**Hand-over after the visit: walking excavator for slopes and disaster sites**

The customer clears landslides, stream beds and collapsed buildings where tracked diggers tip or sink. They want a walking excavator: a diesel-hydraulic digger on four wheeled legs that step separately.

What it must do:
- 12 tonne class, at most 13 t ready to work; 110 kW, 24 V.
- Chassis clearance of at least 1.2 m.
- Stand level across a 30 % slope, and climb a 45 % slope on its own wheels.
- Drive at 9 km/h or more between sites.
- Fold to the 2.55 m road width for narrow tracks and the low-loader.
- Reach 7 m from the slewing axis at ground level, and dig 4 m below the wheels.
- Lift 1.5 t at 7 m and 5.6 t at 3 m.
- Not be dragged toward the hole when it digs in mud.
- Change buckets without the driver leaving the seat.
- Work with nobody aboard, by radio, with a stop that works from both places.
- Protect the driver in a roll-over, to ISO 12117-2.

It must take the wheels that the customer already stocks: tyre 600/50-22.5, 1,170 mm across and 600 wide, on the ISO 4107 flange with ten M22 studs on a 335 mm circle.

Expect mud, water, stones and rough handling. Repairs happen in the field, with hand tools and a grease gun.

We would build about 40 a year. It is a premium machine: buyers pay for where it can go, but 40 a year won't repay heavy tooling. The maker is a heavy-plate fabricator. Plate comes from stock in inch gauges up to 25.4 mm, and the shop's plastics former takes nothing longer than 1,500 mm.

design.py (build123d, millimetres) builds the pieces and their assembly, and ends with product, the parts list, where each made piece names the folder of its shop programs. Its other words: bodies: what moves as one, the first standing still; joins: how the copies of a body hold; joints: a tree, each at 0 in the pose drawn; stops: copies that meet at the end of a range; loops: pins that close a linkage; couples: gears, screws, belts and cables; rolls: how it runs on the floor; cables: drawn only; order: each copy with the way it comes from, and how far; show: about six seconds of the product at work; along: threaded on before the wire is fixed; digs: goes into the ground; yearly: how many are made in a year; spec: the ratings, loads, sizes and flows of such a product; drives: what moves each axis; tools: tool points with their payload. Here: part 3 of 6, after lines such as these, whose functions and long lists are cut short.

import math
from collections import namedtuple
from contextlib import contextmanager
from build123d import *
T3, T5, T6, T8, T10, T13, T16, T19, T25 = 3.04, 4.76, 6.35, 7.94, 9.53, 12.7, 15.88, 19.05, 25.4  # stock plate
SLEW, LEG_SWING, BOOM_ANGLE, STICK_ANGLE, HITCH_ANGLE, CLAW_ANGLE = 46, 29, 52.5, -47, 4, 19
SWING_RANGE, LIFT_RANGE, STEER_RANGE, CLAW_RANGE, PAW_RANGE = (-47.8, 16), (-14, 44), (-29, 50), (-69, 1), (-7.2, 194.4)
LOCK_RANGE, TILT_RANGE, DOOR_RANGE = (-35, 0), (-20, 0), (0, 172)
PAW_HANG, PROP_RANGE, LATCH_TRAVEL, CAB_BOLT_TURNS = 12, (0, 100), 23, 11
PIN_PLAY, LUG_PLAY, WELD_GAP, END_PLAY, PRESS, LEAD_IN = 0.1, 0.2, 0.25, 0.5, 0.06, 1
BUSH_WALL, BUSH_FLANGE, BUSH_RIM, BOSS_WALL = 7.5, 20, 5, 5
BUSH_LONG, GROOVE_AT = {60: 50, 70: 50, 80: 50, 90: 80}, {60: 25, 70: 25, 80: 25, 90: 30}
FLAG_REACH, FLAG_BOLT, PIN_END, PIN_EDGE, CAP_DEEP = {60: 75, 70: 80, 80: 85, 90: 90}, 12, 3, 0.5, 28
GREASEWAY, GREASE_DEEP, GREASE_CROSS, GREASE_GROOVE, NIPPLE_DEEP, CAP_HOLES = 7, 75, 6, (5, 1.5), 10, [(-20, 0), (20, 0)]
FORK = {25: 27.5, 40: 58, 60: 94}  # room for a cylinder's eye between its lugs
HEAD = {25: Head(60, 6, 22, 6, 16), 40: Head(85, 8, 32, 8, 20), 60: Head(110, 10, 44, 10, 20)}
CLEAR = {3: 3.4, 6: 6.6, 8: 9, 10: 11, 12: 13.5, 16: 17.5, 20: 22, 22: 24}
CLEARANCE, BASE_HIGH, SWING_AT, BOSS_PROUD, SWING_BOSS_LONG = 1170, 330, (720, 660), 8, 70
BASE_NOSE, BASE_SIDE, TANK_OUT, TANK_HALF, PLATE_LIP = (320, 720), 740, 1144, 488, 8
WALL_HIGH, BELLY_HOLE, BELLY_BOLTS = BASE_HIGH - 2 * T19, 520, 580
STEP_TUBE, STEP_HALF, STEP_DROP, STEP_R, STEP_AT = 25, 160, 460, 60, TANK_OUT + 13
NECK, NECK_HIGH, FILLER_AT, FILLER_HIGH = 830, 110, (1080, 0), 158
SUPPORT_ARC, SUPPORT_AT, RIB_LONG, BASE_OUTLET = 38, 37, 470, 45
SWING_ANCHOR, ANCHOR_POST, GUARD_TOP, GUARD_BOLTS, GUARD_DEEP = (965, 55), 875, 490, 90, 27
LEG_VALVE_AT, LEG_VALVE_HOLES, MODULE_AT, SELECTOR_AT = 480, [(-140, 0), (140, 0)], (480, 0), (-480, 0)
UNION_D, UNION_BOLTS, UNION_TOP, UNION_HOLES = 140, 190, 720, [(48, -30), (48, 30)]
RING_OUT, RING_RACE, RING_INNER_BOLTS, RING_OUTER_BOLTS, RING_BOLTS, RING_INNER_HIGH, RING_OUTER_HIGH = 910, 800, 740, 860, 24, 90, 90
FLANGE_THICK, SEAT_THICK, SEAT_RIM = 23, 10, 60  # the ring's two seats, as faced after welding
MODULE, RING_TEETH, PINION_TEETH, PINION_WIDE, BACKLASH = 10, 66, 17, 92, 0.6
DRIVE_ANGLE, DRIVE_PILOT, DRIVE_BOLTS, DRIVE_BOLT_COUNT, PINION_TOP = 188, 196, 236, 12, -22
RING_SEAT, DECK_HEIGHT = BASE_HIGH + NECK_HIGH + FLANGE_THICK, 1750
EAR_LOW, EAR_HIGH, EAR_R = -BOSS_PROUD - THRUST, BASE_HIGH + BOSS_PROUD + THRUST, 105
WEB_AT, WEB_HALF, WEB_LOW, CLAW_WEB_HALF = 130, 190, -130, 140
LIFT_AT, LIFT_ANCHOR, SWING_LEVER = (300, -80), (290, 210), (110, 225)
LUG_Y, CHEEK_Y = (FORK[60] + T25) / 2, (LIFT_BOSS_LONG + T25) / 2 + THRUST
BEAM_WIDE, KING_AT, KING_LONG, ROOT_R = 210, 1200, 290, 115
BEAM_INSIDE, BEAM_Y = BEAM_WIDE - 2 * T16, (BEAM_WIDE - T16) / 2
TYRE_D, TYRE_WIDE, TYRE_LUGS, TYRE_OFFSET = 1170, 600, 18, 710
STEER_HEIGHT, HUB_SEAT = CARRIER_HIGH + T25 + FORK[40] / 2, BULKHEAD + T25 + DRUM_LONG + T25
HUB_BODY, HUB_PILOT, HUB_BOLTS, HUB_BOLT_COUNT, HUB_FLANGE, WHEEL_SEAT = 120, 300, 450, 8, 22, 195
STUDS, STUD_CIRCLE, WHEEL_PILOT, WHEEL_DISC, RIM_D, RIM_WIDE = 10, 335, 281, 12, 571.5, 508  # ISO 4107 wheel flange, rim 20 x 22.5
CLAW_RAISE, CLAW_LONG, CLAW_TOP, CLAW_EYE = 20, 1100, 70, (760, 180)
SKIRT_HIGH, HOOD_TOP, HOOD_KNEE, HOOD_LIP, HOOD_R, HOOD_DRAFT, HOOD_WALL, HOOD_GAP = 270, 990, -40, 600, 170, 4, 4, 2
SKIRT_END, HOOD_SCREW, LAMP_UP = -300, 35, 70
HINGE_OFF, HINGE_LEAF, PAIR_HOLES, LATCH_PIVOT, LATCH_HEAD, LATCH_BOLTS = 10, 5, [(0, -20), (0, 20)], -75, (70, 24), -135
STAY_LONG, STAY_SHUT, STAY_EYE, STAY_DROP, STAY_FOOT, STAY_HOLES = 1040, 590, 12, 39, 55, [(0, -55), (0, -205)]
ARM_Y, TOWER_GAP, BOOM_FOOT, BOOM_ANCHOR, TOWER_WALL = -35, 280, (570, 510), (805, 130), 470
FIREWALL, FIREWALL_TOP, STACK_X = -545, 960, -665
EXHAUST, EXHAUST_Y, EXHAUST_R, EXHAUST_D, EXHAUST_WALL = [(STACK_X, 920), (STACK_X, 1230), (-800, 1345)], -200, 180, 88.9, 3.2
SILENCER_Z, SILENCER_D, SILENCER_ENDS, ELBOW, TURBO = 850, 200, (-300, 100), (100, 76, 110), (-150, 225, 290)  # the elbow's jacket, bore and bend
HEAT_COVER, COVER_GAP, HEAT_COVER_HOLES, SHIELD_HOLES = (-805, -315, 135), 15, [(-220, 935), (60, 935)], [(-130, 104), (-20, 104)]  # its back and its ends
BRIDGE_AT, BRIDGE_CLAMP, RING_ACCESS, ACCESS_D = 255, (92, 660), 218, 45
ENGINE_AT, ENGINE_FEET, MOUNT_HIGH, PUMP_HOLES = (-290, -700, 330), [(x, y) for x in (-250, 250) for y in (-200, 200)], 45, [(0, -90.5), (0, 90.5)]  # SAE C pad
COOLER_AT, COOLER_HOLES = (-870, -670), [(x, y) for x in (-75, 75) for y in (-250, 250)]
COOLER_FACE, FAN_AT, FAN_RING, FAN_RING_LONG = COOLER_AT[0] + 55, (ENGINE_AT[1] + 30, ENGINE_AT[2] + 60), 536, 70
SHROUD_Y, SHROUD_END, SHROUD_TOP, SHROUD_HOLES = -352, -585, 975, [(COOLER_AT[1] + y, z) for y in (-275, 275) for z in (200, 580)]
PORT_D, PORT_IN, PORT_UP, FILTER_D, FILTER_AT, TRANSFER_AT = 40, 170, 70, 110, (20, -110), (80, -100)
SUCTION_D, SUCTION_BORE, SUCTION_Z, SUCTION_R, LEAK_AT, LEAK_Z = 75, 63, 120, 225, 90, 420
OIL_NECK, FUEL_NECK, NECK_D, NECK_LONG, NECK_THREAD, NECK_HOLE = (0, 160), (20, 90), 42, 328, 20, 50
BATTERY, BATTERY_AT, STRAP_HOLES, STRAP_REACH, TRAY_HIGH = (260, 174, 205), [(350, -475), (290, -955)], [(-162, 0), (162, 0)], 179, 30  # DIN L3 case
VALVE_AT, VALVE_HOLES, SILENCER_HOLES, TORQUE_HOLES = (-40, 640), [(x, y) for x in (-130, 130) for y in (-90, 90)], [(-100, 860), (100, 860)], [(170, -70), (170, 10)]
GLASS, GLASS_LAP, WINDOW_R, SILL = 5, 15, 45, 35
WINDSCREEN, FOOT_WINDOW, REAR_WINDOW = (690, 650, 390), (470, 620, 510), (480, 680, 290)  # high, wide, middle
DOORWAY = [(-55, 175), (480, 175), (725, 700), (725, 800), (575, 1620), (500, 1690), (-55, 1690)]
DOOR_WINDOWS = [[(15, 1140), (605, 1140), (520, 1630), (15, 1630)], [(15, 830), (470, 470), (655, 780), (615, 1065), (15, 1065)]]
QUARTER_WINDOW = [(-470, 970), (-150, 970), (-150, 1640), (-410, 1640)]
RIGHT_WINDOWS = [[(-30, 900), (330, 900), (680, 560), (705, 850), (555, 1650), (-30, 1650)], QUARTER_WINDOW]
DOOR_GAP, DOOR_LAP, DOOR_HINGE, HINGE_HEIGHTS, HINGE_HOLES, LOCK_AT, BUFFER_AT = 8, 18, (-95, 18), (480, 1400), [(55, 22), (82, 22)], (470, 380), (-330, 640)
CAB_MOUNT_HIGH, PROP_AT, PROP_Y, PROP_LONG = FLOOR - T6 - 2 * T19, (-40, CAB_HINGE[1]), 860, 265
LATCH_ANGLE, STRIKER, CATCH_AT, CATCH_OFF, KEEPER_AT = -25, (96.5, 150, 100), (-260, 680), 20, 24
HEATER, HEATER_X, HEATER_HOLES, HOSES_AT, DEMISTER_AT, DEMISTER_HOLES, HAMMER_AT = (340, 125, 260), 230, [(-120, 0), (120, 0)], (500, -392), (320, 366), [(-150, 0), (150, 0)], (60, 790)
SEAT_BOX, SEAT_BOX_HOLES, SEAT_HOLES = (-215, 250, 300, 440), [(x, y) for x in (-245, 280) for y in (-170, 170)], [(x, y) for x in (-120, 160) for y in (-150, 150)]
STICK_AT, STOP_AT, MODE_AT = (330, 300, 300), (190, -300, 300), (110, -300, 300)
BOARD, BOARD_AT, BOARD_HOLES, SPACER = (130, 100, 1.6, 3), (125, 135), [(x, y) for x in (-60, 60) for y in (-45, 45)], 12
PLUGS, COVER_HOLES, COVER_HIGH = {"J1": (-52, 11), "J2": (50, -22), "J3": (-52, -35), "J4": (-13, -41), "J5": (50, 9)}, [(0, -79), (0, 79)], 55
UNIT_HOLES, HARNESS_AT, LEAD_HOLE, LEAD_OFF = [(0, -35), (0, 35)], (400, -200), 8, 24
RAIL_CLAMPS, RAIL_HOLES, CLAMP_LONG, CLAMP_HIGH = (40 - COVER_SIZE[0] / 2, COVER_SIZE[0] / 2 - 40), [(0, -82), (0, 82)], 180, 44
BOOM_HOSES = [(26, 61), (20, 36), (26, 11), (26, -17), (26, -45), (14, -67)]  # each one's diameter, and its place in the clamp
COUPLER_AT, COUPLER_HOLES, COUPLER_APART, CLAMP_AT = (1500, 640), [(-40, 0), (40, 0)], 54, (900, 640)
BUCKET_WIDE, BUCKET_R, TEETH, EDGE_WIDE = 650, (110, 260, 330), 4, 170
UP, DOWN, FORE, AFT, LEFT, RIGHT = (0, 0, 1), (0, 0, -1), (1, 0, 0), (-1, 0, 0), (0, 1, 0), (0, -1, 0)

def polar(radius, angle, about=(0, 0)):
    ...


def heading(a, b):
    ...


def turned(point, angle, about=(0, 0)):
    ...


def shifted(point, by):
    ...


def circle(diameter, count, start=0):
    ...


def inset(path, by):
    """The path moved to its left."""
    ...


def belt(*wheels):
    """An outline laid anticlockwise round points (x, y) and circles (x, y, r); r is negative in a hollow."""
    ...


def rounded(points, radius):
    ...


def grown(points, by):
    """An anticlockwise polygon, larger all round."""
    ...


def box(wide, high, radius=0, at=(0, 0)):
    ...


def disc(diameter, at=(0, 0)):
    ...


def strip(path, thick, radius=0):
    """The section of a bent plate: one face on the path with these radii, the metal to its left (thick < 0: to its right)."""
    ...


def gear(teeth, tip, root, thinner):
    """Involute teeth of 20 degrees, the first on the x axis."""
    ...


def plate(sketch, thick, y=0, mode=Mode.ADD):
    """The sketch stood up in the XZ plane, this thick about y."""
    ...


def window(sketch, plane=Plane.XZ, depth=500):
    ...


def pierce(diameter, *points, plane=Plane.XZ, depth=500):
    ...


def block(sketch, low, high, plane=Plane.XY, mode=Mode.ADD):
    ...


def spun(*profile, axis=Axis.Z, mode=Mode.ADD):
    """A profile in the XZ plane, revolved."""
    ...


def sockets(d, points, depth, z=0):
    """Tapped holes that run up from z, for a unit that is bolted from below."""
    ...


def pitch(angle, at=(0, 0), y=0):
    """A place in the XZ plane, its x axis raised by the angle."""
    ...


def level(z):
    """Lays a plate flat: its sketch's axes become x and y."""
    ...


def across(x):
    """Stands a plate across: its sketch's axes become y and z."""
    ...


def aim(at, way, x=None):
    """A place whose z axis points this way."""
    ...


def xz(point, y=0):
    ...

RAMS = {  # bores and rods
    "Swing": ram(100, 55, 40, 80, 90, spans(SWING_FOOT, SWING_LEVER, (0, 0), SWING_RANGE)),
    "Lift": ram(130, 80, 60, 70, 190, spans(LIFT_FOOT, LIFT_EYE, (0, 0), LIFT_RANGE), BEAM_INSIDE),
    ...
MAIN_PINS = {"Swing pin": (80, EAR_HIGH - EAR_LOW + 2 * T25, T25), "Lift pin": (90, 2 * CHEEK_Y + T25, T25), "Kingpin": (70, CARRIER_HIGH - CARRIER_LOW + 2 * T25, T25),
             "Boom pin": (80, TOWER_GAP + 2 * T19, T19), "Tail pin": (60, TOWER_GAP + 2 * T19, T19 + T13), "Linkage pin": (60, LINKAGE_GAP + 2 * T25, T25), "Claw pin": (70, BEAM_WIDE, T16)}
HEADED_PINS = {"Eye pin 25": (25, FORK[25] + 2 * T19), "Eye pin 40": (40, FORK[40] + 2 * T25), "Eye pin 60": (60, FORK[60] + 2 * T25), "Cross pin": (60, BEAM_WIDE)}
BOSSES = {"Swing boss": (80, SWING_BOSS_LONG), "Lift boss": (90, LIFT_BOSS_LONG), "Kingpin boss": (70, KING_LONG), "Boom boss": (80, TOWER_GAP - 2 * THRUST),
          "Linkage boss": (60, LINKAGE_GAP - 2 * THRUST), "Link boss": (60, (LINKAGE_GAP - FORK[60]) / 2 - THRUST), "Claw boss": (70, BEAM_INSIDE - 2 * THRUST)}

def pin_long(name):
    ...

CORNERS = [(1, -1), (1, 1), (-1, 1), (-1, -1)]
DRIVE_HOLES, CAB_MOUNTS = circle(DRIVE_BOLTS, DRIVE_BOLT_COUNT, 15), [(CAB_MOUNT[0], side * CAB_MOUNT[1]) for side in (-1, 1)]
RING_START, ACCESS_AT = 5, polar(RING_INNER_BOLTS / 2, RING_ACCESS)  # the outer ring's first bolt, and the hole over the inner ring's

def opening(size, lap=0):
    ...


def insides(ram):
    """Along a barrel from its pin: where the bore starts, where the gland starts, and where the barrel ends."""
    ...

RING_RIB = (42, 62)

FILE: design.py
def make_slewing_ring_outer():
    race, (low, high) = RING_RACE / 2, (z + CLEARANCE + RING_SEAT + SEAT_THICK - DECK_HEIGHT for z in RING_RIB)
    with BuildPart() as ring:
        spun((race + 0.5, -RING_OUTER_HIGH), (RING_OUT / 2, -RING_OUTER_HIGH), (RING_OUT / 2, 0), (race + 0.5, 0), (race + 0.5, high + 0.04), (race + 10.04, high + 0.04), (race + 10.04, low - 0.04), (race + 0.5, low - 0.04))
        sockets(20, circle(RING_OUTER_BOLTS, RING_BOLTS, RING_START), 40, -40)
    return ring.part


def make_slew_drive():
    pilot = DRIVE_PILOT / 2
    with BuildPart() as drive:
        spun((50.05, -T19), (pilot, -T19), (pilot, 0), (134, 0), (134, 22), (pilot, 22), (pilot, 250), (88, 260), (88, 300), (72, 310), (72, 420), (0, 420), (0, 150), (66, 150), (66, 119.9), (50.05, 119.9))
        block(box(110, 130, 8), 420, 465)
        pierce(CLEAR[16], *DRIVE_HOLES, plane=Plane.XY)
    return drive.part


def make_slew_pinion():
    top, radius = PINION_TOP - T19, MODULE * PINION_TEETH / 2
    with BuildPart() as pinion:
        block(disc(100), top, 120)
        block(disc(130), 120, 149.9)
        block(gear(PINION_TEETH, radius + MODULE, radius - 1.25 * MODULE, BACKLASH / 2), top - PINION_WIDE, top)
    return pinion.part


def make_union_body():
    with BuildPart() as body:
        spun((0, -190), (UNION_D / 2, -190), (UNION_D / 2, 0), (112, 0), (112, 16), (45.05, 16), (45.05, -149.9), (56, -149.9), (56, -170), (0, -170))
        pierce(CLEAR[12], *circle(UNION_BOLTS, 4, 45), plane=Plane.XY)
    return body.part


def make_union_spindle():
    top = UNION_TOP - BASE_HIGH
    with BuildPart() as spindle:
        spun((0, -169), (55, -169), (55, -150), (45, -150), (45, 16.1), (55, 16.1), (55, top - 120), (UNION_D / 2, top - 110), (UNION_D / 2, top), (22, top), (22, top + 80), (0, top + 80))
        sockets(8, UNION_HOLES, 20, top - 20)
    return spindle.part


def valve_bank(sections, wide, high):
    """Spool sections side by side along x, each with a solenoid on top."""
    for k in range(sections):
        x = (k - (sections - 1) / 2) * 40
        block(box(38, wide, 4, (x, 0)), 10, high)
        block(disc(30, (x, 0)), high, high + 40)


def make_leg_valve_bank():
    with BuildPart() as bank:
        block(box(410, 110, 6), 0, 30)
        valve_bank(10, 120, 130)
        sockets(12, LEG_VALVE_HOLES, 24)
    return bank.part


def make_main_valve_bank():
    with BuildPart() as bank:
        block(box(380, 220, 8), 0, 16)
        valve_bank(9, 140, 150)
        pierce(CLEAR[12], *VALVE_HOLES, plane=Plane.XY)
    return bank.part


def case(long, wide, high, plug=True):
    """A sealed case with two tapped holes in its underside, and its plug on the +x end."""
    with BuildPart() as part:
        block(box(long, wide, 8), 0, high)
        if plug:
            block(box(24, wide / 2, 4, (long / 2 + 10, 0)), high * 0.25, high * 0.8)
        sockets(8, UNIT_HOLES, 16)
    return part.part


def make_io_module():
    return case(140, 200, 50)


def make_fuel_selector():
    """Both tanks are shut off until one of its solenoids opens, so that fuel can't run across to the lower tank on a slope."""
    with BuildPart() as valve:
        add(case(70, 110, 70, False))
        block(Sketch([disc(36, (0, y)).face() for y in (-28, 28)]), 70, 115)
    return valve.part


def make_controller():
    return case(150, 220, 55)


def make_radio_receiver():
    return case(110, 140, 50)


def make_tilt_sensor():
    return case(60, 95, 35)


def make_grease_nipple():
    with BuildPart() as nipple:
        spun((0, -6), (4, -6), (4, 3), (2.4, 4), (2.4, 6), (3.25, 7.5), (2, 10), (0, 10))
        block(belt(*circle(10.4, 6)), 0, 3)
    return nipple.part


def make_angle_nipple():
    with BuildPart() as nipple:
        block(disc(8), -6, 0)
        block(box(9, 9, 1), 0, 15)
        spun((0, 10), (14, 10), (14, 12), (11.5, 13.25), (10, 12.4), (0, 12.4), axis=Axis((0, 0, 10), FORE))
    return nipple.part


def make_filler_cap():
    with BuildPart() as cap:
        spun((0, -4), (30, -4), (30, 0), (36, 0), (36, 6), (30, 6), (30, FILLER_HIGH - 30), (39, FILLER_HIGH - 30), (39, FILLER_HIGH - 5), (34, FILLER_HIGH), (0, FILLER_HIGH))
    return cap.part


def make_filler_neck():
    with BuildPart() as neck:
        block(disc(NECK_D), -T5, NECK_LONG)
        block(disc(NECK_D + 14), 0, 6)
        pierce(NECK_D - 7, (0, 0), plane=Plane.XY)
    return neck.part


def make_tank_cap():
    with BuildPart() as cap:
        spun((NECK_D / 2, -NECK_THREAD), (39, -NECK_THREAD), (39, 5), (34, 10), (0, 10), (0, 0), (NECK_D / 2, 0))
    return cap.part


def weld_in(d=PORT_D):
    """A spigot through the tank's wall, and the collar that is welded to it."""
    block(disc(d), -T5, 0)
    block(disc(d + 14), 0, 16)


def make_drain_plug():
    with BuildPart() as plug:
        weld_in()
        block(belt(*circle(37, 6)), 16, 32)
    return plug.part


def make_fuel_port():
    with BuildPart() as nipple:
        weld_in()
        block(disc(14), 16, 55)
        pierce(9, (0, 0), plane=Plane.XY)
    return nipple.part


def make_suction_port():
    with BuildPart() as elbow:
        weld_in(SUCTION_D)
        block(box(90, 90, 12), 16, 105)
        block(disc(SUCTION_D, (0, 60)), -90, 0, Plane.YZ)
        block(disc(SUCTION_BORE + 2), -T5, 94, mode=Mode.SUBTRACT)
        block(disc(SUCTION_BORE, (0, 60)), -90, 0, Plane.YZ, Mode.SUBTRACT)
    return elbow.part


def make_leak_oil_port():
    """The motors' and pumps' case drains enter the tank here, under the oil and past the filter."""
    with BuildPart() as manifold:
        weld_in()
        block(box(70, 70, 8), 16, 60)
        block(disc(28), -T5, 50, mode=Mode.SUBTRACT)
    return manifold.part


def make_return_filter():
    with BuildPart() as housing:
        weld_in(FILTER_D)
        block(disc(FILTER_D - 10), -320, 75)
        block(disc(FILTER_D + 14), 75, 95)
        block(belt(*circle(37, 6)), 95, 110)
        plate(disc(40, (0, 48)), 40, -65)
    return housing.part


def make_transfer_pump():
    with BuildPart() as pump:
        weld_in()
        block(disc(64), 16, 120)
    return pump.part


def make_hub_motor():
    with BuildPart() as motor:
        spun((0, -150), (HUB_BODY - 15, -150), (HUB_BODY, -135), (HUB_BODY, -T25), (HUB_PILOT / 2, -T25 + 2), (HUB_PILOT / 2, 0), (HUB_BOLTS / 2 + 24, 0), (HUB_BOLTS / 2 + 24, HUB_FLANGE), (165, HUB_FLANGE), (165, 90), (80, 90), (80, 300), (95, 300), (95, 330), (0, 330))
        pierce(CLEAR[20], *circle(HUB_BOLTS, HUB_BOLT_COUNT), plane=Plane.XY)
    return motor.part


def make_hub():
    pilot = WHEEL_PILOT / 2 - 0.1
    with BuildPart() as hub:
        spun((80.05, 90.1), (165, 90.1), (165, WHEEL_SEAT - 25), (195, WHEEL_SEAT - 25), (195, WHEEL_SEAT), (pilot, WHEEL_SEAT), (pilot, WHEEL_SEAT + 20), (128, WHEEL_SEAT + 30), (128, 385), (112, 400), (30, 400), (30, 412),
             (0, 412), (0, 331), (96, 331), (96, 299.9), (80.05, 299.9))
        block(Sketch([disc(22, p).face() for p in circle(STUD_CIRCLE, STUDS)]), WHEEL_SEAT, WHEEL_SEAT + 50)
    return hub.part


def make_wheel_nut():
    with BuildPart() as nut:
        block(disc(46), 0, 7)
        block(belt(*circle(37, 6)), 7, 27)
        pierce(22, (0, 0), plane=Plane.XY)
    return nut.part


def make_rim():
    """About z, from the tyre's middle plane."""
    seat, half, disc_at = RIM_D / 2, RIM_WIDE / 2, HUB_SEAT + WHEEL_SEAT - TYRE_OFFSET
    outside = [(seat + 22, -half - 12), (seat + 22, -half), (seat, -half), (seat, 60 - half), (seat - 22, 110 - half), (seat - 22, half - 110), (seat, half - 60), (seat, half), (seat + 22, half), (seat + 22, half + 12)]
    inside = [(seat - 6, half + 12), (seat - 6, half - 58), (seat - 28, half - 108), (seat - 28, disc_at + WHEEL_DISC), (WHEEL_PILOT / 2, disc_at + WHEEL_DISC), (WHEEL_PILOT / 2, disc_at), (seat - 28, disc_at),
              (seat - 28, 108 - half), (seat - 6, 58 - half), (seat - 6, -half - 12)]
    with BuildPart() as rim:
        spun(*outside, *inside)
        pierce(CLEAR[22], *circle(STUD_CIRCLE, STUDS), plane=Plane.XY)
    return rim.part


def make_tyre():
    """About y. Bars run from the middle to each shoulder in turn, and make a V."""
    seat, bead, wall, radius = RIM_D / 2, RIM_WIDE / 2, TYRE_WIDE / 2, TYRE_D / 2
    both = lambda half: [*half, *((r, -y) for r, y in half[::-1])]
    carcass = both([(seat, -bead), (seat + 26, -bead), (370, 12 - wall), (430, 4 - wall), (490, 28 - wall), (520, 100 - wall), (radius - 52, -70)])
    hollow = both([(seat, bead - 35), (420, wall - 45), (radius - 90, wall - 110)])
    blank = both([(radius - 70, 90 - wall), (425, 10 - wall), (425, -wall), (radius, -wall)])
    ridge = [(-164, -7), (-105, 70), (-30, 170), (15, 255), (28, wall + 20)]  # along the tread, and across it
    shoulder = [(-wall, 400), (wall - 14, 400), (wall, 470), (wall, radius - 62), (wall - 55, radius - 20), (100, radius + 8), (-wall, radius + 8)]
    with BuildPart() as one:
        revolve(belt(*blank), Axis.Y)
        block(belt(*inset(ridge, -24), *inset(ridge, 24)[::-1]), 400, radius + 20, mode=Mode.INTERSECT)
        block(belt(*shoulder), -wall, wall, Plane.YZ, Mode.INTERSECT)
    bars = (one.part, one.part.mirror(Plane.XZ))
    with BuildPart() as tyre:
        revolve(belt(*carcass, *hollow), Axis.Y)
        add([Rot(0, 180 * k / TYRE_LUGS, 0) * bars[k % 2] for k in range(2 * TYRE_LUGS)])
    return tyre.part


def make_rubber_mount():
    with BuildPart() as mount:
        spun((0, -18), (6, -18), (6, 0), (45, 0), (45, 5), (39, MOUNT_HIGH / 2), (45, MOUNT_HIGH - 5), (45, MOUNT_HIGH), (6, MOUNT_HIGH), (6, MOUNT_HIGH - 20), (0, MOUNT_HIGH - 20))
    return mount.part


def make_cab_mount():
    high = CAB_MOUNT_HIGH
    with BuildPart() as mount:
        spun((0, -18), (12, -18), (12, 0), (45, 0), (45, high - 22), (36, high - 14), (36, high), (10, high), (10, high - 34), (0, high - 34))
    return mount.part


ENGINE_FOOT, BELL, HEAD_TOP, PUMP_INLET = T19 + MOUNT_HIGH - ENGINE_AT[2], 420, 430, (70, 20)


def make_engine():
    """From the crankshaft's middle, the flywheel toward +x."""
    with BuildPart() as engine:
        block(box(600, 320, 25), -120, 330)  # crankcase
        block(box(480, 240, 40, (-30, 0)), -255, -120)  # sump
        block(box(560, 240, 20), 330, HEAD_TOP)  # head
        block(box(520, 170, 45), HEAD_TOP, 495)  # rocker cover
        block(disc(450), 290, BELL - 40, Plane.YZ)
        block(disc(260), BELL - 40, BELL, Plane.YZ)
        for x in (-250, 250):
            block(box(80, 480, 20, (x, 0)), ENGINE_FOOT, ENGINE_FOOT + 16)
            block(box(16, 300, 0, (x, 0)), ENGINE_FOOT, -100)
        pierce(CLEAR[12], *ENGINE_FEET, plane=Plane.XY, depth=300)
        block(disc(130, (30, 60)), -470, -290, Plane.YZ)  # fan and its hub
        for k in range(7):
            block(Pos(30, 60) * Rot(0, 0, 360 * k / 7) * belt((40, -20), (215, -45, 35), (215, 45, 35), (40, 20)), -465, -445, Plane.YZ)
        block(disc(150, (-220, 180)), -190, -10, Plane.YZ)  # alternator
        block(disc(120, (-205, -30)), -20, 190, Plane.YZ)  # starter
        block(disc(170, TURBO[1:]), TURBO[0], 0, Plane.YZ)  # turbocharger, in its jacket
        sockets(8, SHIELD_HOLES, 16, HEAD_TOP - 16)
        block(disc(190, (-185, 370)), -180, 170, Plane.YZ)  # air filter
        block(Sketch([disc(16, p[::-1]).face() for p in PUMP_HOLES]), BELL - 30, BELL, Plane.YZ, Mode.SUBTRACT)
        block(disc(127), BELL - 14, BELL, Plane.YZ, Mode.SUBTRACT)
    return engine.part


def make_pumps():
    with BuildPart() as pumps:
        block(disc(126.95), -12, 0, Plane.YZ)
        block(belt((-90.5, 0, 20), (0, -5, 72), (90.5, 0, 20), (0, 5, 72)), 0, 20, Plane.YZ)
        block(box(136, 220, 35), 20, 190, Plane.YZ)
        block(disc(120), 190, 210, Plane.YZ)
        block(box(136, 200, 35), 210, 360, Plane.YZ)
        block(box(90, 90, 12, (PUMP_INLET[0], PUMP_INLET[1] - 45)), SUCTION_Z - ENGINE_AT[2] - 45, -100)  # suction elbow
        plate(disc(SUCTION_BORE, (PUMP_INLET[0], SUCTION_Z - ENGINE_AT[2])), 140, PUMP_INLET[1], Mode.SUBTRACT)
        pierce(CLEAR[16], *(p[::-1] for p in PUMP_HOLES), plane=Plane.YZ)
    return pumps.part


def make_cooler():
    with BuildPart() as cooler:
        block(box(190, 580, 10), 0, 10)
        block(box(110, 580, 10), 10, 690)
        for z in range(90, 620, 60):
            block(box(12, 520, 0, (-55, 0)), z, z + 45, mode=Mode.SUBTRACT)
        window(box(520, 540, 20, (0, FAN_AT[1] - T19 - 20)), Plane.YZ.offset(55), 25)  # the fan's plenum
        window(Sketch([disc(8, (y - COOLER_AT[1], z - T19)).face() for y, z in SHROUD_HOLES]), Plane.YZ.offset(55), 16)
        pierce(CLEAR[12], *COOLER_HOLES, plane=Plane.XY)
    return cooler.part


def make_silencer():
    """In the upper's frame. Its elbow is clamped to the turbocharger, and its bracket bolted to the firewall's back."""
    (jacket, bore, radius), (right, left), middle = ELBOW, SILENCER_ENDS, (STACK_X, SILENCER_Z)
    x, y, z = Vector(ENGINE_AT) + Vector(TURBO)
    with BuildPart() as silencer:
        plate(disc(SILENCER_D, middle), left - right, (left + right) / 2)
        block(box(70, 250, 0, (FIREWALL - 35, ARM_Y)), SILENCER_Z - 30, SILENCER_Z + 40)
        block(disc(EXHAUST_D + 8, (STACK_X, EXHAUST_Y)), SILENCER_Z, HOOD_TOP - 15)
        with BuildLine() as line:
            FilletPolyline((x, y, z), (x - 120, y, z), xz(middle, y), xz(middle, right + 20), radius=radius)
        start = Plane((x, y, z), LEFT, AFT)
        sweep(start * disc(jacket), line.line)
        sweep(start * disc(bore), line.line, mode=Mode.SUBTRACT)
        plate(disc(SILENCER_D - 30, middle), left - right - 30, (left + right) / 2, Mode.SUBTRACT)
        block(disc(EXHAUST_D + 0.3, (STACK_X, EXHAUST_Y)), SILENCER_Z, HOOD_TOP, mode=Mode.SUBTRACT)
        block(Sketch([disc(10, shifted(p, (ARM_Y, 0))).face() for p in SILENCER_HOLES]), FIREWALL - 20, FIREWALL, Plane.YZ, Mode.SUBTRACT)
    return silencer.part


def make_battery():
    with BuildPart() as battery:
        block(box(*BATTERY[:2], 10), 0, BATTERY[2])
        chamfer(battery.edges().filter_by(Plane.XY), 5)
        block(Sketch([disc(18, (x, 62)).face() for x in (-100, 100)]), BATTERY[2], BATTERY[2] + 18)
    return battery.part


def make_battery_switch():
    with BuildPart() as switch:
        add(case(110, 100, 60, False))
        block(disc(40), -22, 0)
        block(box(38, 12, 4), -45, -22)
    return switch.part


def make_relay_cover():
    with BuildPart() as cover:
        block(box(BOARD[0] + 30, BOARD[1] + 30, 8), 0, COVER_HIGH)
        block(box(30, 2 * COVER_HOLES[1][1] + 24, 8), 0, 6)
        block(box(BOARD[0] + 24, BOARD[1] + 24, 5), 0, COVER_HIGH - 3, mode=Mode.SUBTRACT)
        pierce(14, *PLUGS.values(), plane=Plane.XY)
        pierce(CLEAR[8], *COVER_HOLES, plane=Plane.XY)
    return cover.part


def make_grommet():
    with BuildPart() as grommet:
        spun((30, -T6 - 3), (38, -T6 - 3), (38, -T6), (35, -T6), (35, 0), (42, 0), (42, 4), (30, 4))
    return grommet.part


def make_deck_plug():
    with BuildPart() as plug:
        spun((0, -16), (ACCESS_D / 2 - 1, -16), (ACCESS_D / 2 + 0.3, -12), (ACCESS_D / 2 + 0.3, 0), (ACCESS_D / 2 + 5, 0), (ACCESS_D / 2 + 5, 3), (5, 3), (8, 18), (0, 18))
    return plug.part


def make_lead_grommet():
    hole = LEAD_HOLE / 2
    with BuildPart() as grommet:
        spun((2.5, -T3 - 1.5), (hole + 0.7, -T3 - 1.5), (hole + 0.7, -T3), (hole, -T3), (hole, 0), (hole + 2, 0), (hole + 2, 2), (2.5, 2))
    return grommet.part


def pane(sketch):
    with BuildPart() as glass:
        block(sketch, 0, GLASS)
    return glass.part

def side_pane(points):
    with BuildPart() as glass:
        plate(rounded(grown(points, GLASS_LAP), WINDOW_R + GLASS_LAP), GLASS)
    return glass.part


def make_windscreen():
    return pane(opening(WINDSCREEN, GLASS_LAP))


def make_foot_window():
    return pane(opening(FOOT_WINDOW, GLASS_LAP))


def make_rear_window():
    return pane(opening(REAR_WINDOW, GLASS_LAP))


def make_quarter_window():
    return side_pane(QUARTER_WINDOW)


def make_right_window():
    return side_pane(RIGHT_WINDOWS[0])


def make_upper_door_window():
    return side_pane(DOOR_WINDOWS[0])


def make_lower_door_window():
    return side_pane(DOOR_WINDOWS[1])


def make_door_seal():
    with BuildPart() as seal:
        plate(strip(inset(DOORWAY, -2), -14, WINDOW_R + 2), DOOR_GAP)
    return seal.part


def make_door_hinge():
    with BuildPart() as hinge:
        block(belt((0, 0, 12), (-32, -DOOR_HINGE[1] + 5), (-32, -DOOR_HINGE[1]), (10, -DOOR_HINGE[1])), -45, -0.1)
        spun((0, -1), (6, -1), (6, 45.1), (9, 45.1), (9, 49), (0, 49))
    return hinge.part


def make_door_hinge_leaf():
    face = DOOR_GAP - DOOR_HINGE[1]
    with BuildPart() as leaf:
        block(belt((0, 0, 12), (12, face - 7), (105, face - 7), (105, face), (19, face)), 0, 45)
        pierce(12.1, (0, 0), plane=Plane.XY)
        pierce(8, *HINGE_HOLES)
    return leaf.part


def make_door_lock():
    """The outside handle; its spindle passes through the door into the latch."""
    with BuildPart() as lock:
        block(box(140, 100, 16), 0, 24)
        block(box(90, 44, 8), 10, 24, mode=Mode.SUBTRACT)
        block(disc(14), -T6 - 12, 0)
        sockets(8, UNIT_HOLES, 16)
    return lock.part


LATCH_LOW = DOOR_GAP + T3 + T6 + 0.2  # from the door's inner face to the bolt, behind the striker


def make_door_latch():
    with BuildPart() as latch:
        block(box(40, 96, 8), 0, 6)
        block(box(114, 44, 4, (27, 0)), 0, LATCH_LOW + 22)
        block(box(90, 24.2, 0, (60 - 0.1, 0)), LATCH_LOW - 0.1, LATCH_LOW + 16.1, mode=Mode.SUBTRACT)
        block(box(LATCH_TRAVEL + 12.1, 14, 5, (50 - LATCH_TRAVEL / 2, 0)), LATCH_LOW, LATCH_LOW + 22, mode=Mode.SUBTRACT)
        block(disc(14.2), 0, 13, mode=Mode.SUBTRACT)
        pierce(CLEAR[8], *UNIT_HOLES, plane=Plane.XY)
    return latch.part


def make_door_latch_bolt():
    """Bevelled to slam shut; its knob is the inside handle."""
    with BuildPart() as latch_bolt:
        plate(belt((15 + LATCH_TRAVEL, LATCH_LOW), (113, LATCH_LOW), (113, LATCH_LOW + 2), (95, LATCH_LOW + 16), (15 + LATCH_TRAVEL, LATCH_LOW + 16)), 24)
        block(disc(12, (50, 0)), LATCH_LOW + 16, LATCH_LOW + 44)
        block(box(18, 80, 8, (50, 0)), LATCH_LOW + 44, LATCH_LOW + 60)
    return latch_bolt.part


def make_door_catch():
    with BuildPart() as catch:
        block(box(62, 96, 8, (-11, 0)), 0, CATCH_OFF + 12)
        block(disc(12.2, (0, CATCH_OFF)), -12.1 - LATCH_TRAVEL, 20, Plane.YZ, Mode.SUBTRACT)
        block(box(LATCH_TRAVEL + 8.1, 10, 3, (-LATCH_TRAVEL / 2, 0)), 0, CATCH_OFF, mode=Mode.SUBTRACT)
        sockets(8, UNIT_HOLES, 16)
    return catch.part


def make_door_catch_bolt():
    """Its knob reaches through the wall, beside the seat."""
    with BuildPart() as catch_bolt:
        block(disc(12, (0, CATCH_OFF)), -12, KEEPER_AT + 19, Plane.YZ)
        window(belt((KEEPER_AT + 20, CATCH_OFF - 5), (KEEPER_AT + 20, CATCH_OFF + 7), (KEEPER_AT - 1, CATCH_OFF + 7)))
        block(disc(8), -20, CATCH_OFF)
        block(disc(14), -50, -20)
    return catch_bolt.part


def make_door_buffer():
    ajar = math.radians(180 - DOOR_RANGE[1])
    high = DOOR_HINGE[1] + (DOOR_HINGE[1] - DOOR_GAP - T6) / math.cos(ajar) + (DOOR_HINGE[0] - BUFFER_AT[0] - 15) * math.tan(ajar)
    with BuildPart() as buffer:
        block(disc(30), 0, high)
        sockets(8, [(0, 0)], 16)
    return buffer.part


KNUCKLE = polar(HINGE_OFF, 90 + HOOD_DRAFT)  # the hinge's axis, in the leaning side's frame
STRAP_HEAD = turned(LATCH_HEAD, -HOOD_DRAFT)  # the latch's head, in the skirt's frame


def make_hood_hinge():
    """On the skirt: x up from the rim, z outward."""
    with BuildPart() as hinge:
        block(box(43, 70, 4, (-33.5, 0)), 0, HINGE_LEAF)
        plate(belt((-24, 0), (-12, 0), (0, HINGE_OFF, 9), (-24, HINGE_LEAF)), 70)
        plate(box(24, 30, 0, (0, HINGE_OFF)), 30.2, mode=Mode.SUBTRACT)
        plate(disc(8, (0, HINGE_OFF)), 70)
        pierce(CLEAR[8], *(shifted(p, (-HOOD_SCREW, 0)) for p in PAIR_HOLES), plane=Plane.XY)
    return hinge.part


def make_hood_hinge_leaf():
    with BuildPart() as leaf:
        block(box(43, 70, 4, (33.5, 0)), 0, HINGE_LEAF)
        plate(belt((*KNUCKLE, 9), (12, 0), (24, 0), (24, HINGE_LEAF)), 30)
        pierce(8.1, KNUCKLE)
        pierce(CLEAR[8], *(shifted(p, (HOOD_SCREW, 0)) for p in PAIR_HOLES), plane=Plane.XY)
    return leaf.part


def make_hood_latch():
    """Its strap hangs down against the rib when it is undone."""
    pivot = (LATCH_PIVOT, STRAP_HEAD[1])
    with BuildPart() as latch:
        block(box(110, 30, 4, (LATCH_PIVOT - 40, 0)), 0, 4)
        for side in (-1, 1):
            plate(belt((LATCH_PIVOT - 11, 4), (LATCH_PIVOT + 11, 4), (*pivot, 8)), 4, side * 9.1)
        plate(disc(6, pivot), 20)
        block(box(8, 22, 0, (LATCH_PIVOT - 22, 0)), 4, pivot[1] - 6)
        pierce(CLEAR[8], *((LATCH_BOLTS + y, 0) for _, y in PAIR_HOLES), plane=Plane.XY)
    return latch.part


def make_hood_latch_strap():
    (head, z), tight = STRAP_HEAD, 0.4
    with BuildPart() as strap:
        plate(box(head - LATCH_PIVOT, 12, 0, ((head + LATCH_PIVOT) / 2, z)), 12)
        plate(disc(20, (LATCH_PIVOT, z)), 14)
        plate(disc(16, (head - tight, z)), 56)
        pierce(6.1, (LATCH_PIVOT, z))
    return strap.part


def make_hood_keeper():
    middle = HOOD_SCREW + PAIR_HOLES[1][1]
    with BuildPart() as keeper:
        block(box(66, 36, 4, (middle, 0)), 0, 4)
        for side in (-1, 1):
            plate(belt((middle - 8, 4), (middle + 9, 4), (middle + 9, 34), (middle, 34)), 10, side * 13)
        pierce(16, LATCH_HEAD)
        pierce(CLEAR[8], *((middle + y, 0) for _, y in PAIR_HOLES), plane=Plane.XY)
    return keeper.part


def make_hood_pad():
    with BuildPart() as pad:
        block(box(60, 9), 0, HOOD_GAP)
    return pad.part


def stay_eye():
    plate(disc(22), STAY_EYE - 0.4)
    pierce(10.1, (0, 0))


def make_gas_spring_rod():
    """Along x from its eye."""
    half = STAY_LONG / 2
    with BuildPart() as rod:
        spun((0, 0), (half + 20, 0), (half + 20, 9), (half, 9), (half, 5), (0, 5), axis=Axis.X)
        stay_eye()
    return rod.part


def make_gas_spring_tube():
    """Along -x from its eye."""
    half = STAY_LONG / 2
    with BuildPart() as tube:
        spun((0, 0), (0, 5), (-45, 5), (-45, 11), (-half - 10, 11), (-half - 10, 5.05), (-half, 5.05), (-half, 9.05), (half + 20 - STAY_SHUT, 9.05), (half + 20 - STAY_SHUT, 0), axis=Axis.X)
        stay_eye()
    return tube.part


def make_stay_screw():
    with BuildPart() as screw:
        spun((0, -13), (4, -13), (4, 0), (5, 0), (5, STAY_EYE), (8, STAY_EYE), (8, STAY_EYE + 7), (0, STAY_EYE + 7))
        block(belt(*circle(5 / math.cos(math.pi / 6), 6)), STAY_EYE + 3, STAY_EYE + 7, mode=Mode.SUBTRACT)
    return screw.part


def foot(high=22):
    block(disc(32), 0, high)
    sockets(8, [(0, 0)], 16)


def make_work_lamp():
    with BuildPart() as lamp:
        foot()
        block(box(170, 28, 6, (85, 0)), 17, 27)
        block(box(110, 85, 18, (0, 35)), 160, 235, Plane.YZ)
        block(box(92, 67, 10, (0, 35)), 230, 235, Plane.YZ, Mode.SUBTRACT)
    return lamp.part


def make_indicator():
    with BuildPart() as lamp:
        foot(30)
        block(box(80, 22, 5, (40, 0)), 18, 30)
        block(disc(84, (75, 0)), 20, 75)
        fillet(lamp.edges().sort_by(Axis.Z)[-1], 20)
    return lamp.part


def make_tail_lamp():
    with BuildPart() as lamp:
        block(box(85, 130, 14), 0, 32)
        sockets(8, [(0, 0)], 16)
    return lamp.part


def make_mirror():
    with BuildPart() as part:
        foot(36)
        block(disc(16, (0, 27)), 0, 160, Plane.YZ)
        block(box(110, 220, 30, (175, 40)), 12, 48)
    return part.part


def wiper(reach, blade):
    with BuildPart() as part:
        foot(34)
        block(box(reach - blade / 2, 14, 4, (reach / 2 - blade / 4, 0)), 24, 32)
        block(box(blade, 8, 3, (reach - blade / 2, 0)), GLASS + 0.5, 25)
    return part.part


def make_wiper():
    return wiper(500, 340)


def make_screen_wiper():
    return wiper(640, 450)


def make_cab_heater():
    """Its -y face draws fresh air through the cab's wall; its +x end takes the coolant hoses and the demister's duct."""
    long, wide, high = HEATER
    with BuildPart() as heater:
        block(box(long, wide, 8), 0, high)
        block(box(240, 20, 0, (0, -wide / 2)), 45, 220, mode=Mode.SUBTRACT)  # filter
        block(Sketch([box(120, 10, 4, (60, y)).face() for y in (-30, -10, 10, 30)]), high - 12, high, mode=Mode.SUBTRACT)  # outlet
        sockets(8, HEATER_HOLES, 16)
    return heater.part


def make_demister():
    with BuildPart() as nozzle:
        block(box(400, 46, 6), 0, 50)
        block(box(360, 30, 0, (0, 15)), 22, 32, mode=Mode.SUBTRACT)
        sockets(8, DEMISTER_HOLES, 16)
    return nozzle.part


def make_escape_hammer():
    with BuildPart() as hammer:
        block(box(70, 40, 6), 0, 18)
        block(box(170, 22, 8), 10, 34)
        block(disc(20, (72, 22)), -40, 40, Plane.XZ)
        sockets(8, [(0, 0)], 16)
    return hammer.part


def make_mode_switch():
    with BuildPart() as switch:
        spun((0, -16), (6, -16), (6, 0), (15, 0), (15, 10), (0, 10))
        block(box(24, 3, 1), 10, 38)
    return switch.part


def make_antenna():
    with BuildPart() as antenna:
        foot(30)
        block(disc(14), 30, 90)
    return antenna.part


def make_seat():
    with BuildPart() as seat:
        block(box(380, 380, 20, (20, 0)), 0, 100)
        plate(rounded([(-190, 100), (300, 100), (310, 215), (-130, 200), (-215, 790), (-320, 780)], 35), 470)
        plate(rounded([(-305, 770), (-225, 775), (-235, 960), (-320, 955)], 30), 250)
        for side in (-1, 1):
            plate(rounded([(-130, 170), (400, 190), (400, STICK_AT[2]), (-130, STICK_AT[2])], 18), 140, side * STICK_AT[1])
        sockets(10, SEAT_HOLES, 24)
        sockets(12, [(STICK_AT[0], side * STICK_AT[1]) for side in (-1, 1)] + [STOP_AT[:2], MODE_AT[:2]], 20, STICK_AT[2] - 20)
    return seat.part


def make_joystick():
    with BuildPart() as stick:
        spun((0, -16), (6, -16), (6, 0), (42, 0), (36, 25), (14, 65), (19, 90), (22, 150), (31, 180), (24, 200), (0, 205))
    return stick.part


def make_stop_button():
    with BuildPart() as button:
        spun((0, -16), (6, -16), (6, 0), (20, 0), (20, 8), (12, 8), (12, 24), (21, 24), (19, 36), (0, 39))
    return button.part


def make_pedals():
    with BuildPart() as pedals:
        block(box(180, 380, 15), 0, 22)
        for y in (-135, 0, 135):
            plate(belt((-85, 22), (10, 22), (90, 125), (78, 138), (-85, 36)), 85, y)
        sockets(8, UNIT_HOLES, 16)
    return pedals.part


def make_display():
    with BuildPart() as display:
        block(box(60, 100, 10), 0, 22)
        block(disc(30), 22, 620)
        plate(rounded([(-40, 590), (5, 580), (45, 740), (0, 750)], 8), 210)
        sockets(8, UNIT_HOLES, 16)
    return display.part


def make_board_spacer():
    with BuildPart() as spacer:
        block(belt(*circle(6.3, 6)), 0, SPACER)
        block(disc(3), -6, 0)
        sockets(3, [(0, 0)], 8, SPACER - 8)
    return spacer.part


def make_coupler_block():
    with BuildPart() as couplers:
        block(box(110, 100, 6), 0, 16)
        block(box(44, 100, 4), 16, 56)
        for y in (-COUPLER_APART / 2, COUPLER_APART / 2):
            block(disc(34, (y, 37)), 0, 120, Plane.YZ)
        pierce(CLEAR[10], *COUPLER_HOLES, plane=Plane.XY)
    return couplers.part


def make_hose_clamp():
    with BuildPart() as clamp:
        block(box(40, 96, 4), 0, 40)
        pierce(27, (-COUPLER_APART / 2, 20), (COUPLER_APART / 2, 20), plane=Plane.YZ)
        pierce(CLEAR[8], (0, 0), plane=Plane.XY)
    return clamp.part


def make_rail_clamp():
    with BuildPart() as clamp:
        block(box(36, CLAMP_LONG, 4), 0, CLAMP_HIGH)
        for d, y in BOOM_HOSES:
            pierce(d, (y, CLAMP_HIGH / 2), plane=Plane.YZ)
        pierce(CLEAR[8], *RAIL_HOLES, plane=Plane.XY)
    return clamp.part


TOOTH_TIP = EDGE_WIDE + 175


def make_tooth():
    with BuildPart() as tooth:
        plate(belt((EDGE_WIDE + 1, T19), (EDGE_WIDE + 1, 0), (80, 0), (80, -8), (EDGE_WIDE + 30, -24), (TOOTH_TIP, -2), (TOOTH_TIP, 4), (EDGE_WIDE + 25, 50), (60, T19 + 10), (60, T19)), 72)
    return tooth.part


# ================================================================ fitting: links, and the order in which their pieces go on
COPIES, BODIES, JOINS, ORDER, JOINTS, STOPS, LOOPS, DRIVES, CABLES = {}, {}, [], [], [], [], [], [], []
HERE = Location()


def numbers(vector):
    return [round(v, 12) + 0.0 for v in vector]


class Link:
    """A rigid body and its frame. hand = -1 mirrors it in y: all pieces of a leg are symmetric, so both sides share them."""

    def __init__(self, body, frame, hand=1, steps=ORDER):
        self.body, self.frame, self.hand, self.steps = body, frame, hand, steps
        BODIES.setdefault(body, [])

    def place(self, local):
        plane = Plane(local)
        flip = lambda v: (v.X, self.hand * v.Y, v.Z)
        return self.frame * Plane(flip(plane.origin), flip(plane.x_dir), flip(plane.z_dir)).location

    def point(self, at):
        return numbers(self.place(Pos(*at)).position)

    def way(self, along):
        return numbers((self.place(Pos(*along)).position - self.frame.position).normalized())

    def axis(self, along):
        return [self.hand * v + 0.0 for v in self.way(along)]

    def local(self, point):
        p = Plane(self.frame).to_local_coords(Vector(*point))
        return Vector(p.X, self.hand * p.Y, p.Z)

    def on(self, local, body=None):
        """A further frame, on this body or as a new one."""
        return Link(body or self.body, self.place(local), self.hand, self.steps)

    def hinge(self, name, local, axis, travel=None, at=(0, 0, 0), **more):
        """The link that turns on this one."""
        link = self.on(local, name)
        JOINTS.append({"name": name, "type": "hinge", "on": self.body, "moves": name, "at": link.point(at), "axis": link.axis(axis), **({"range": list(travel)} if travel else {}), **more})
        return link

    def slide(self, name, axis, travel, at=(0, 0, 0), **more):
        """The link that slides on this one."""
        JOINTS.append({"name": name, "type": "slide", "on": self.body, "moves": name, "at": self.point(at), "axis": self.way(axis), "range": [0, travel], **more})
        return self.on(HERE, name)

    def copy(self, piece, local=HERE):
        COPIES.setdefault(piece, []).append(self.place(local))
        BODIES[self.body].append(f"{piece}-{len(COPIES[piece])}")
        return BODIES[self.body][-1]

    def step(self, names, come=UP, travel=300, path=None, **more):
        way = {"path": [numbers(Vector(self.way(move)) * Vector(move).length) for move in path]} if path else {"from": self.way(come), "travel": travel}
        self.steps.append({"put": names, **(way if self.steps and any("put" in s for s in self.steps) else {}), **more})

    def put(self, piece, places=HERE, come=UP, travel=300, path=None, **joins):
        """One step: a piece at one place, or at several. weld=, press=, glue= name what it is joined to."""
        names = [self.copy(piece, place) for place in (places if isinstance(places, list) else [places])]
        self.step(names, come, travel, path)
        for how, others in joins.items():
            JOINS.extend([name, other, how] for name in names for other in (others if isinstance(others, list) else [others]))
        return names if isinstance(places, list) else names[0]

    def bolts(self, d, length, points, face=HERE, kind="Bolt", then=(), clear=5):
        """Bolts whose heads bear on the xy plane of face; then is their further way out, where they lie indoors."""
        self.on(face).put(f"{kind} M{d}x{length}", [Pos(*p[:2]) for p in points], UP, length + clear, self.way_out(face, length + clear, then))

    def way_out(self, face, first, then):
        """A path in the frame of face: along its z axis, then by these moves of this link."""
        seen = self.on(face)
        return then and [(0, 0, first), *(seen.local(self.point(move)) - seen.local(self.point((0, 0, 0))) for move in then)]

    @contextmanager
    def aside(self, name, come=UP, travel=600, path=None, **more):
        """What is built on the bench, then put on as one."""
        name, bench = f"{self.body}: {name}", Link(self.body, self.frame, self.hand, [])
        name += f" {sum(step.get('group', '').startswith(name) for step in ORDER) + 1}"
        yield bench
        ORDER.append({"group": name, "steps": bench.steps})
        self.step([f"@{name}"], come, travel, path, **more)

    def beside(self, other):
        """This link, with its next pieces going on where the other's do."""
        return Link(self.body, self.frame, self.hand, other.steps)


def flank(at, half, side, toward=0):
    """The outer face, this far from the middle, of a plate that stands in the XZ plane."""
    return aim(xz(at, side * half), (0, side, 0), xz(polar(1, toward)))


def topside(at, z, toward=0):
    return Pos(*at[:2], z) * Rot(0, 0, toward)


INWARD = Rot(180, 0, 0)


def fit_main_pin(link, name, face, cap=False, far_nipple="Grease nipple"):
    pin, grip, _ = MAIN_PINS[name]
    link = link.on(face)
    with link.aside("pin", UP, grip + 30) as bench:
        bench.put(f"Flag {pin}", level(T13 / 2), weld=bench.put(name, Pos(0, 0, T13) * INWARD), travel=30)
    link.bolts(FLAG_BOLT, 30, [(FLAG_REACH[pin], 0)], Pos(0, 0, T13))
    link.put("Grease nipple", Pos(0, 0, T13), travel=10)
    link.put(far_nipple, Pos(0, 0, T13 - pin_long(name)) * Rot(0, 180, 0), DOWN, 10)
    if cap:
        link.put("Pin cap", level(-grip - T10 / 2), DOWN, 30)
        link.bolts(8, 25, CAP_HOLES, Pos(0, 0, -grip - T10) * INWARD)


def fit_eye_pin(link, name, face, then=()):
    pin, grip = HEADED_PINS[name]
    head, out = HEAD[pin], grip + 20
    link.on(face).put(name, Pos(0, 0, head.thick) * INWARD, UP, grip + 10, link.way_out(face, out, then))
    link.bolts(head.bolt, head.long, [(head.reach, 0)], face * Pos(0, 0, head.thick), then=then, clear=out - head.long - 10 if then else 5)


def boss_place(name, at=(0, 0)):
    return aim(xz(at, -BOSSES[name][1] / 2), LEFT)


def fit_bushes(link, name, boss, place, ends=(0, 1)):
    pin, length = BOSSES[name]
    for end in ends:
        link.on(place * (Pos(0, 0, length) * INWARD if end else HERE)).put(f"Bush {pin}", Pos(0, 0, -BUSH_RIM), DOWN, BUSH_LONG[pin] + 5, press=boss)


def fit_ram(kind, joint, link, foot, other, tip, ports, bench, come, travel, torque, speed, path=None):
    """A cylinder from a pin on one link to a pin on another, as the drive of a joint. Gives its barrel's link."""
    ram, reach = RAMS[kind], link.local(other.point(tip)) - Vector(foot)
    along = reach.normalized()
    barrel_link = link.hinge(f"{joint} barrel", Plane(foot, along, Vector(ports) - along * along.dot(Vector(ports))).location, LEFT, (-100, 100))
    rod_link, out = barrel_link.on(Pos(reach.length, 0, 0), f"{joint} rod"), reach.length - ram.closed
    JOINTS.append({"name": f"{joint} stroke", "type": "slide", "on": barrel_link.body, "moves": rod_link.body, "at": barrel_link.point((insides(ram)[1], 0, 0)), "axis": barrel_link.way(FORE),
                   "range": [round(-out, 3), round(ram.stroke - out, 3)]})
    LOOPS.append({"between": [rod_link.body, other.body], "at": other.point(tip), "axis": barrel_link.way(LEFT)})
    pair = [barrel_link.copy(f"{kind} cylinder barrel"), rod_link.copy(f"{kind} cylinder rod")]
    bench.step(pair, come, travel, path)
    DRIVES.append({"joint": joint, "by": pair, "rated": torque[0], "peak": torque[1], "speed": speed, "brake": True})
    barrel_link.ram = ram
    return barrel_link


def fit_pair(link, piece, y, place=HERE, come=UP, travel=300, **joins):
    return link.put(piece, [Pos(0, side * y, 0) * place for side in (-1, 1)], come, travel, **joins)


def fit_base():
    base = Link("base", Pos(0, 0, CLEARANCE))
    half_turns = [base.on(Rot(0, 0, angle)) for angle in (0, 180)]
    bottom = base.put("Base bottom", level(T19 / 2))
    walls = []
    for x, y in CORNERS:
        walls.append(base.put("Ring support", Pos(0, 0, T19) * Rot(0, 0, 90 - 90 * x + x * y * SUPPORT_AT), travel=WALL_HIGH, weld=bottom))
        rib = Rot(0, 0, heading((0, 0), (x * SWING_AT[0], y * SWING_AT[1]))) * Pos((NECK + RIB_LONG) / 2, 0, BASE_HIGH / 2)
        walls.append(base.put("Base rib", rib, travel=WALL_HIGH, weld=[bottom, walls[-1]]))
    for half in half_turns:
        walls.append(half.put("Base end wall", Pos(0, 0, T19), travel=WALL_HIGH, weld=bottom))
        walls.append(half.put("Base side wall", Pos(0, 0, BASE_HIGH / 2) * across(BASE_SIDE - T13 / 2), travel=WALL_HIGH, weld=bottom))
        half.put("Fuel port", aim((BASE_SIDE - T13, 0, T19 + BASE_OUTLET), AFT), AFT, 40, weld=walls[-1])
        walls.append(half.put("Tank wall", Pos(0, 0, T19), travel=WALL_HIGH, weld=[bottom, walls[-1]]))
    top = base.put("Base top", level(BASE_HIGH - T19 / 2), weld=walls)  # ribs and supports are welded through the belly hole and the open corners
    seats = [place for x, y in CORNERS for place in (Pos(x * SWING_AT[0], y * SWING_AT[1], -BOSS_PROUD), Pos(x * SWING_AT[0], y * SWING_AT[1], BASE_HIGH + BOSS_PROUD) * INWARD)]
    bosses = [base.on(seat).put("Swing boss", come=DOWN, travel=100, weld=(bottom, top)[k % 2]) for k, seat in enumerate(seats)]
    base.put("Ring flange", level(RING_SEAT - FLANGE_THICK + T25 / 2), weld=base.put("Ring neck", Pos(0, 0, BASE_HIGH), weld=top))
    for half in half_turns:
        post = half.put("Anchor post", Pos(0, 0, BASE_HIGH) * across(ANCHOR_POST - T25 / 2), weld=top)
        half.put("Anchor lug", [level(EAR_HIGH + T25 / 2), level(EAR_HIGH + 1.5 * T25 + FORK[40])], FORE, weld=post)
        half.put("Filler cap", Pos(*FILLER_AT, BASE_HIGH), weld=top)
        half.put("Step", Pos(0, 0, BASE_HIGH) * across(STEP_AT), FORE, weld=[bottom, top])
    for seat, boss_copy in zip(seats, bosses):
        fit_bushes(base, "Swing boss", boss_copy, seat, [0])
    for half in half_turns:
        half.put("Leg valve bank", Pos(0, -LEG_VALVE_AT, T19), path=[(0, 0, 2), (0, LEG_VALVE_AT, 0), (0, 0, -400)])
        half.bolts(12, 35, [shifted(p, (0, LEG_VALVE_AT)) for p in LEG_VALVE_HOLES], INWARD)
    base.put("IO module", Pos(*MODULE_AT, T19) * Rot(0, 0, 180), path=[(0, 0, 2), (-MODULE_AT[0], 0, 0), (0, 0, -300)])
    base.put("Fuel selector", Pos(*SELECTOR_AT, T19), path=[(0, 0, 2), (-SELECTOR_AT[0], 0, 0), (0, 0, -300)])
    base.bolts(8, 30, [shifted(p, at) for p in UNIT_HOLES for at in (MODULE_AT, SELECTOR_AT)], INWARD)
    base.put("Belly plate", level(-T6 / 2), DOWN, 100)
    base.bolts(12, 25, circle(BELLY_BOLTS, 4), Pos(0, 0, -T6) * INWARD)
    return base


def fit_bracket(bench, ears):
    """What a claw hinges on: two cheeks and a boss on a web."""
    web, place = bench.put("Claw web", across(WEB_AT + T25 / 2), FORE, weld=ears), boss_place("Claw boss", LIFT_AT)
    cheeks = fit_pair(bench, "Claw cheek", LUG_Y, come=FORE, weld=web)
    fit_bushes(bench, "Claw boss", bench.put("Claw boss", place, RIGHT, 200, weld=cheeks), place)


def fit_claw(carrier, name):
    bracket = carrier.on(Pos(0, 0, CLAW_RAISE))
    claw = bracket.hinge(f"{name} claw", pitch(CLAW_ANGLE, LIFT_AT), RIGHT, CLAW_RANGE)
    with claw.aside("arm", FORE, 400) as bench:
        side = bench.put("Claw side", Pos(0, -BEAM_Y, 0))
        flanges = [bench.put(piece, come=LEFT, weld=side) for piece in ("Claw top", "Claw bottom")]
        bench.put("Claw side", Pos(0, BEAM_Y, 0), LEFT, weld=flanges)
        lugs = fit_pair(bench, "Claw lug", LUG_Y, weld=flanges[0])
    fit_main_pin(claw, "Claw pin", flank((0, 0), BEAM_WIDE / 2, -1))
    ram = fit_ram("Claw", claw.body, bracket, xz(LIFT_ANCHOR), claw, xz(CLAW_EYE), UP, claw, UP, 400, (30000, 55000), 15)
    fit_eye_pin(bracket, "Eye pin 60", flank(LIFT_ANCHOR, LUG_Y + T25 / 2, -1, 180))
    fit_eye_pin(claw, "Eye pin 60", flank(CLAW_EYE, LUG_Y + T25 / 2, -1))
    paw = claw.hinge(f"{name} paw", pitch(PAW_HANG - CLAW_ANGLE, (CLAW_LONG, 0)), RIGHT, PAW_RANGE, holds_by="load")
    with paw.aside("paw", DOWN, 300) as bench:
        sole = bench.put("Paw plate")
        fit_pair(bench, "Paw ear", BEAM_INSIDE / 2 - END_PLAY - T25 / 2, weld=sole)
    STOPS.extend({"joint": paw.body, "at": end, "between": [sole, stop]} for end, stop in zip(PAW_RANGE, (flanges[1], lugs[0])))
    fit_eye_pin(claw, "Cross pin", flank((CLAW_LONG, 0), BEAM_WIDE / 2, -1, 180))
    return ram
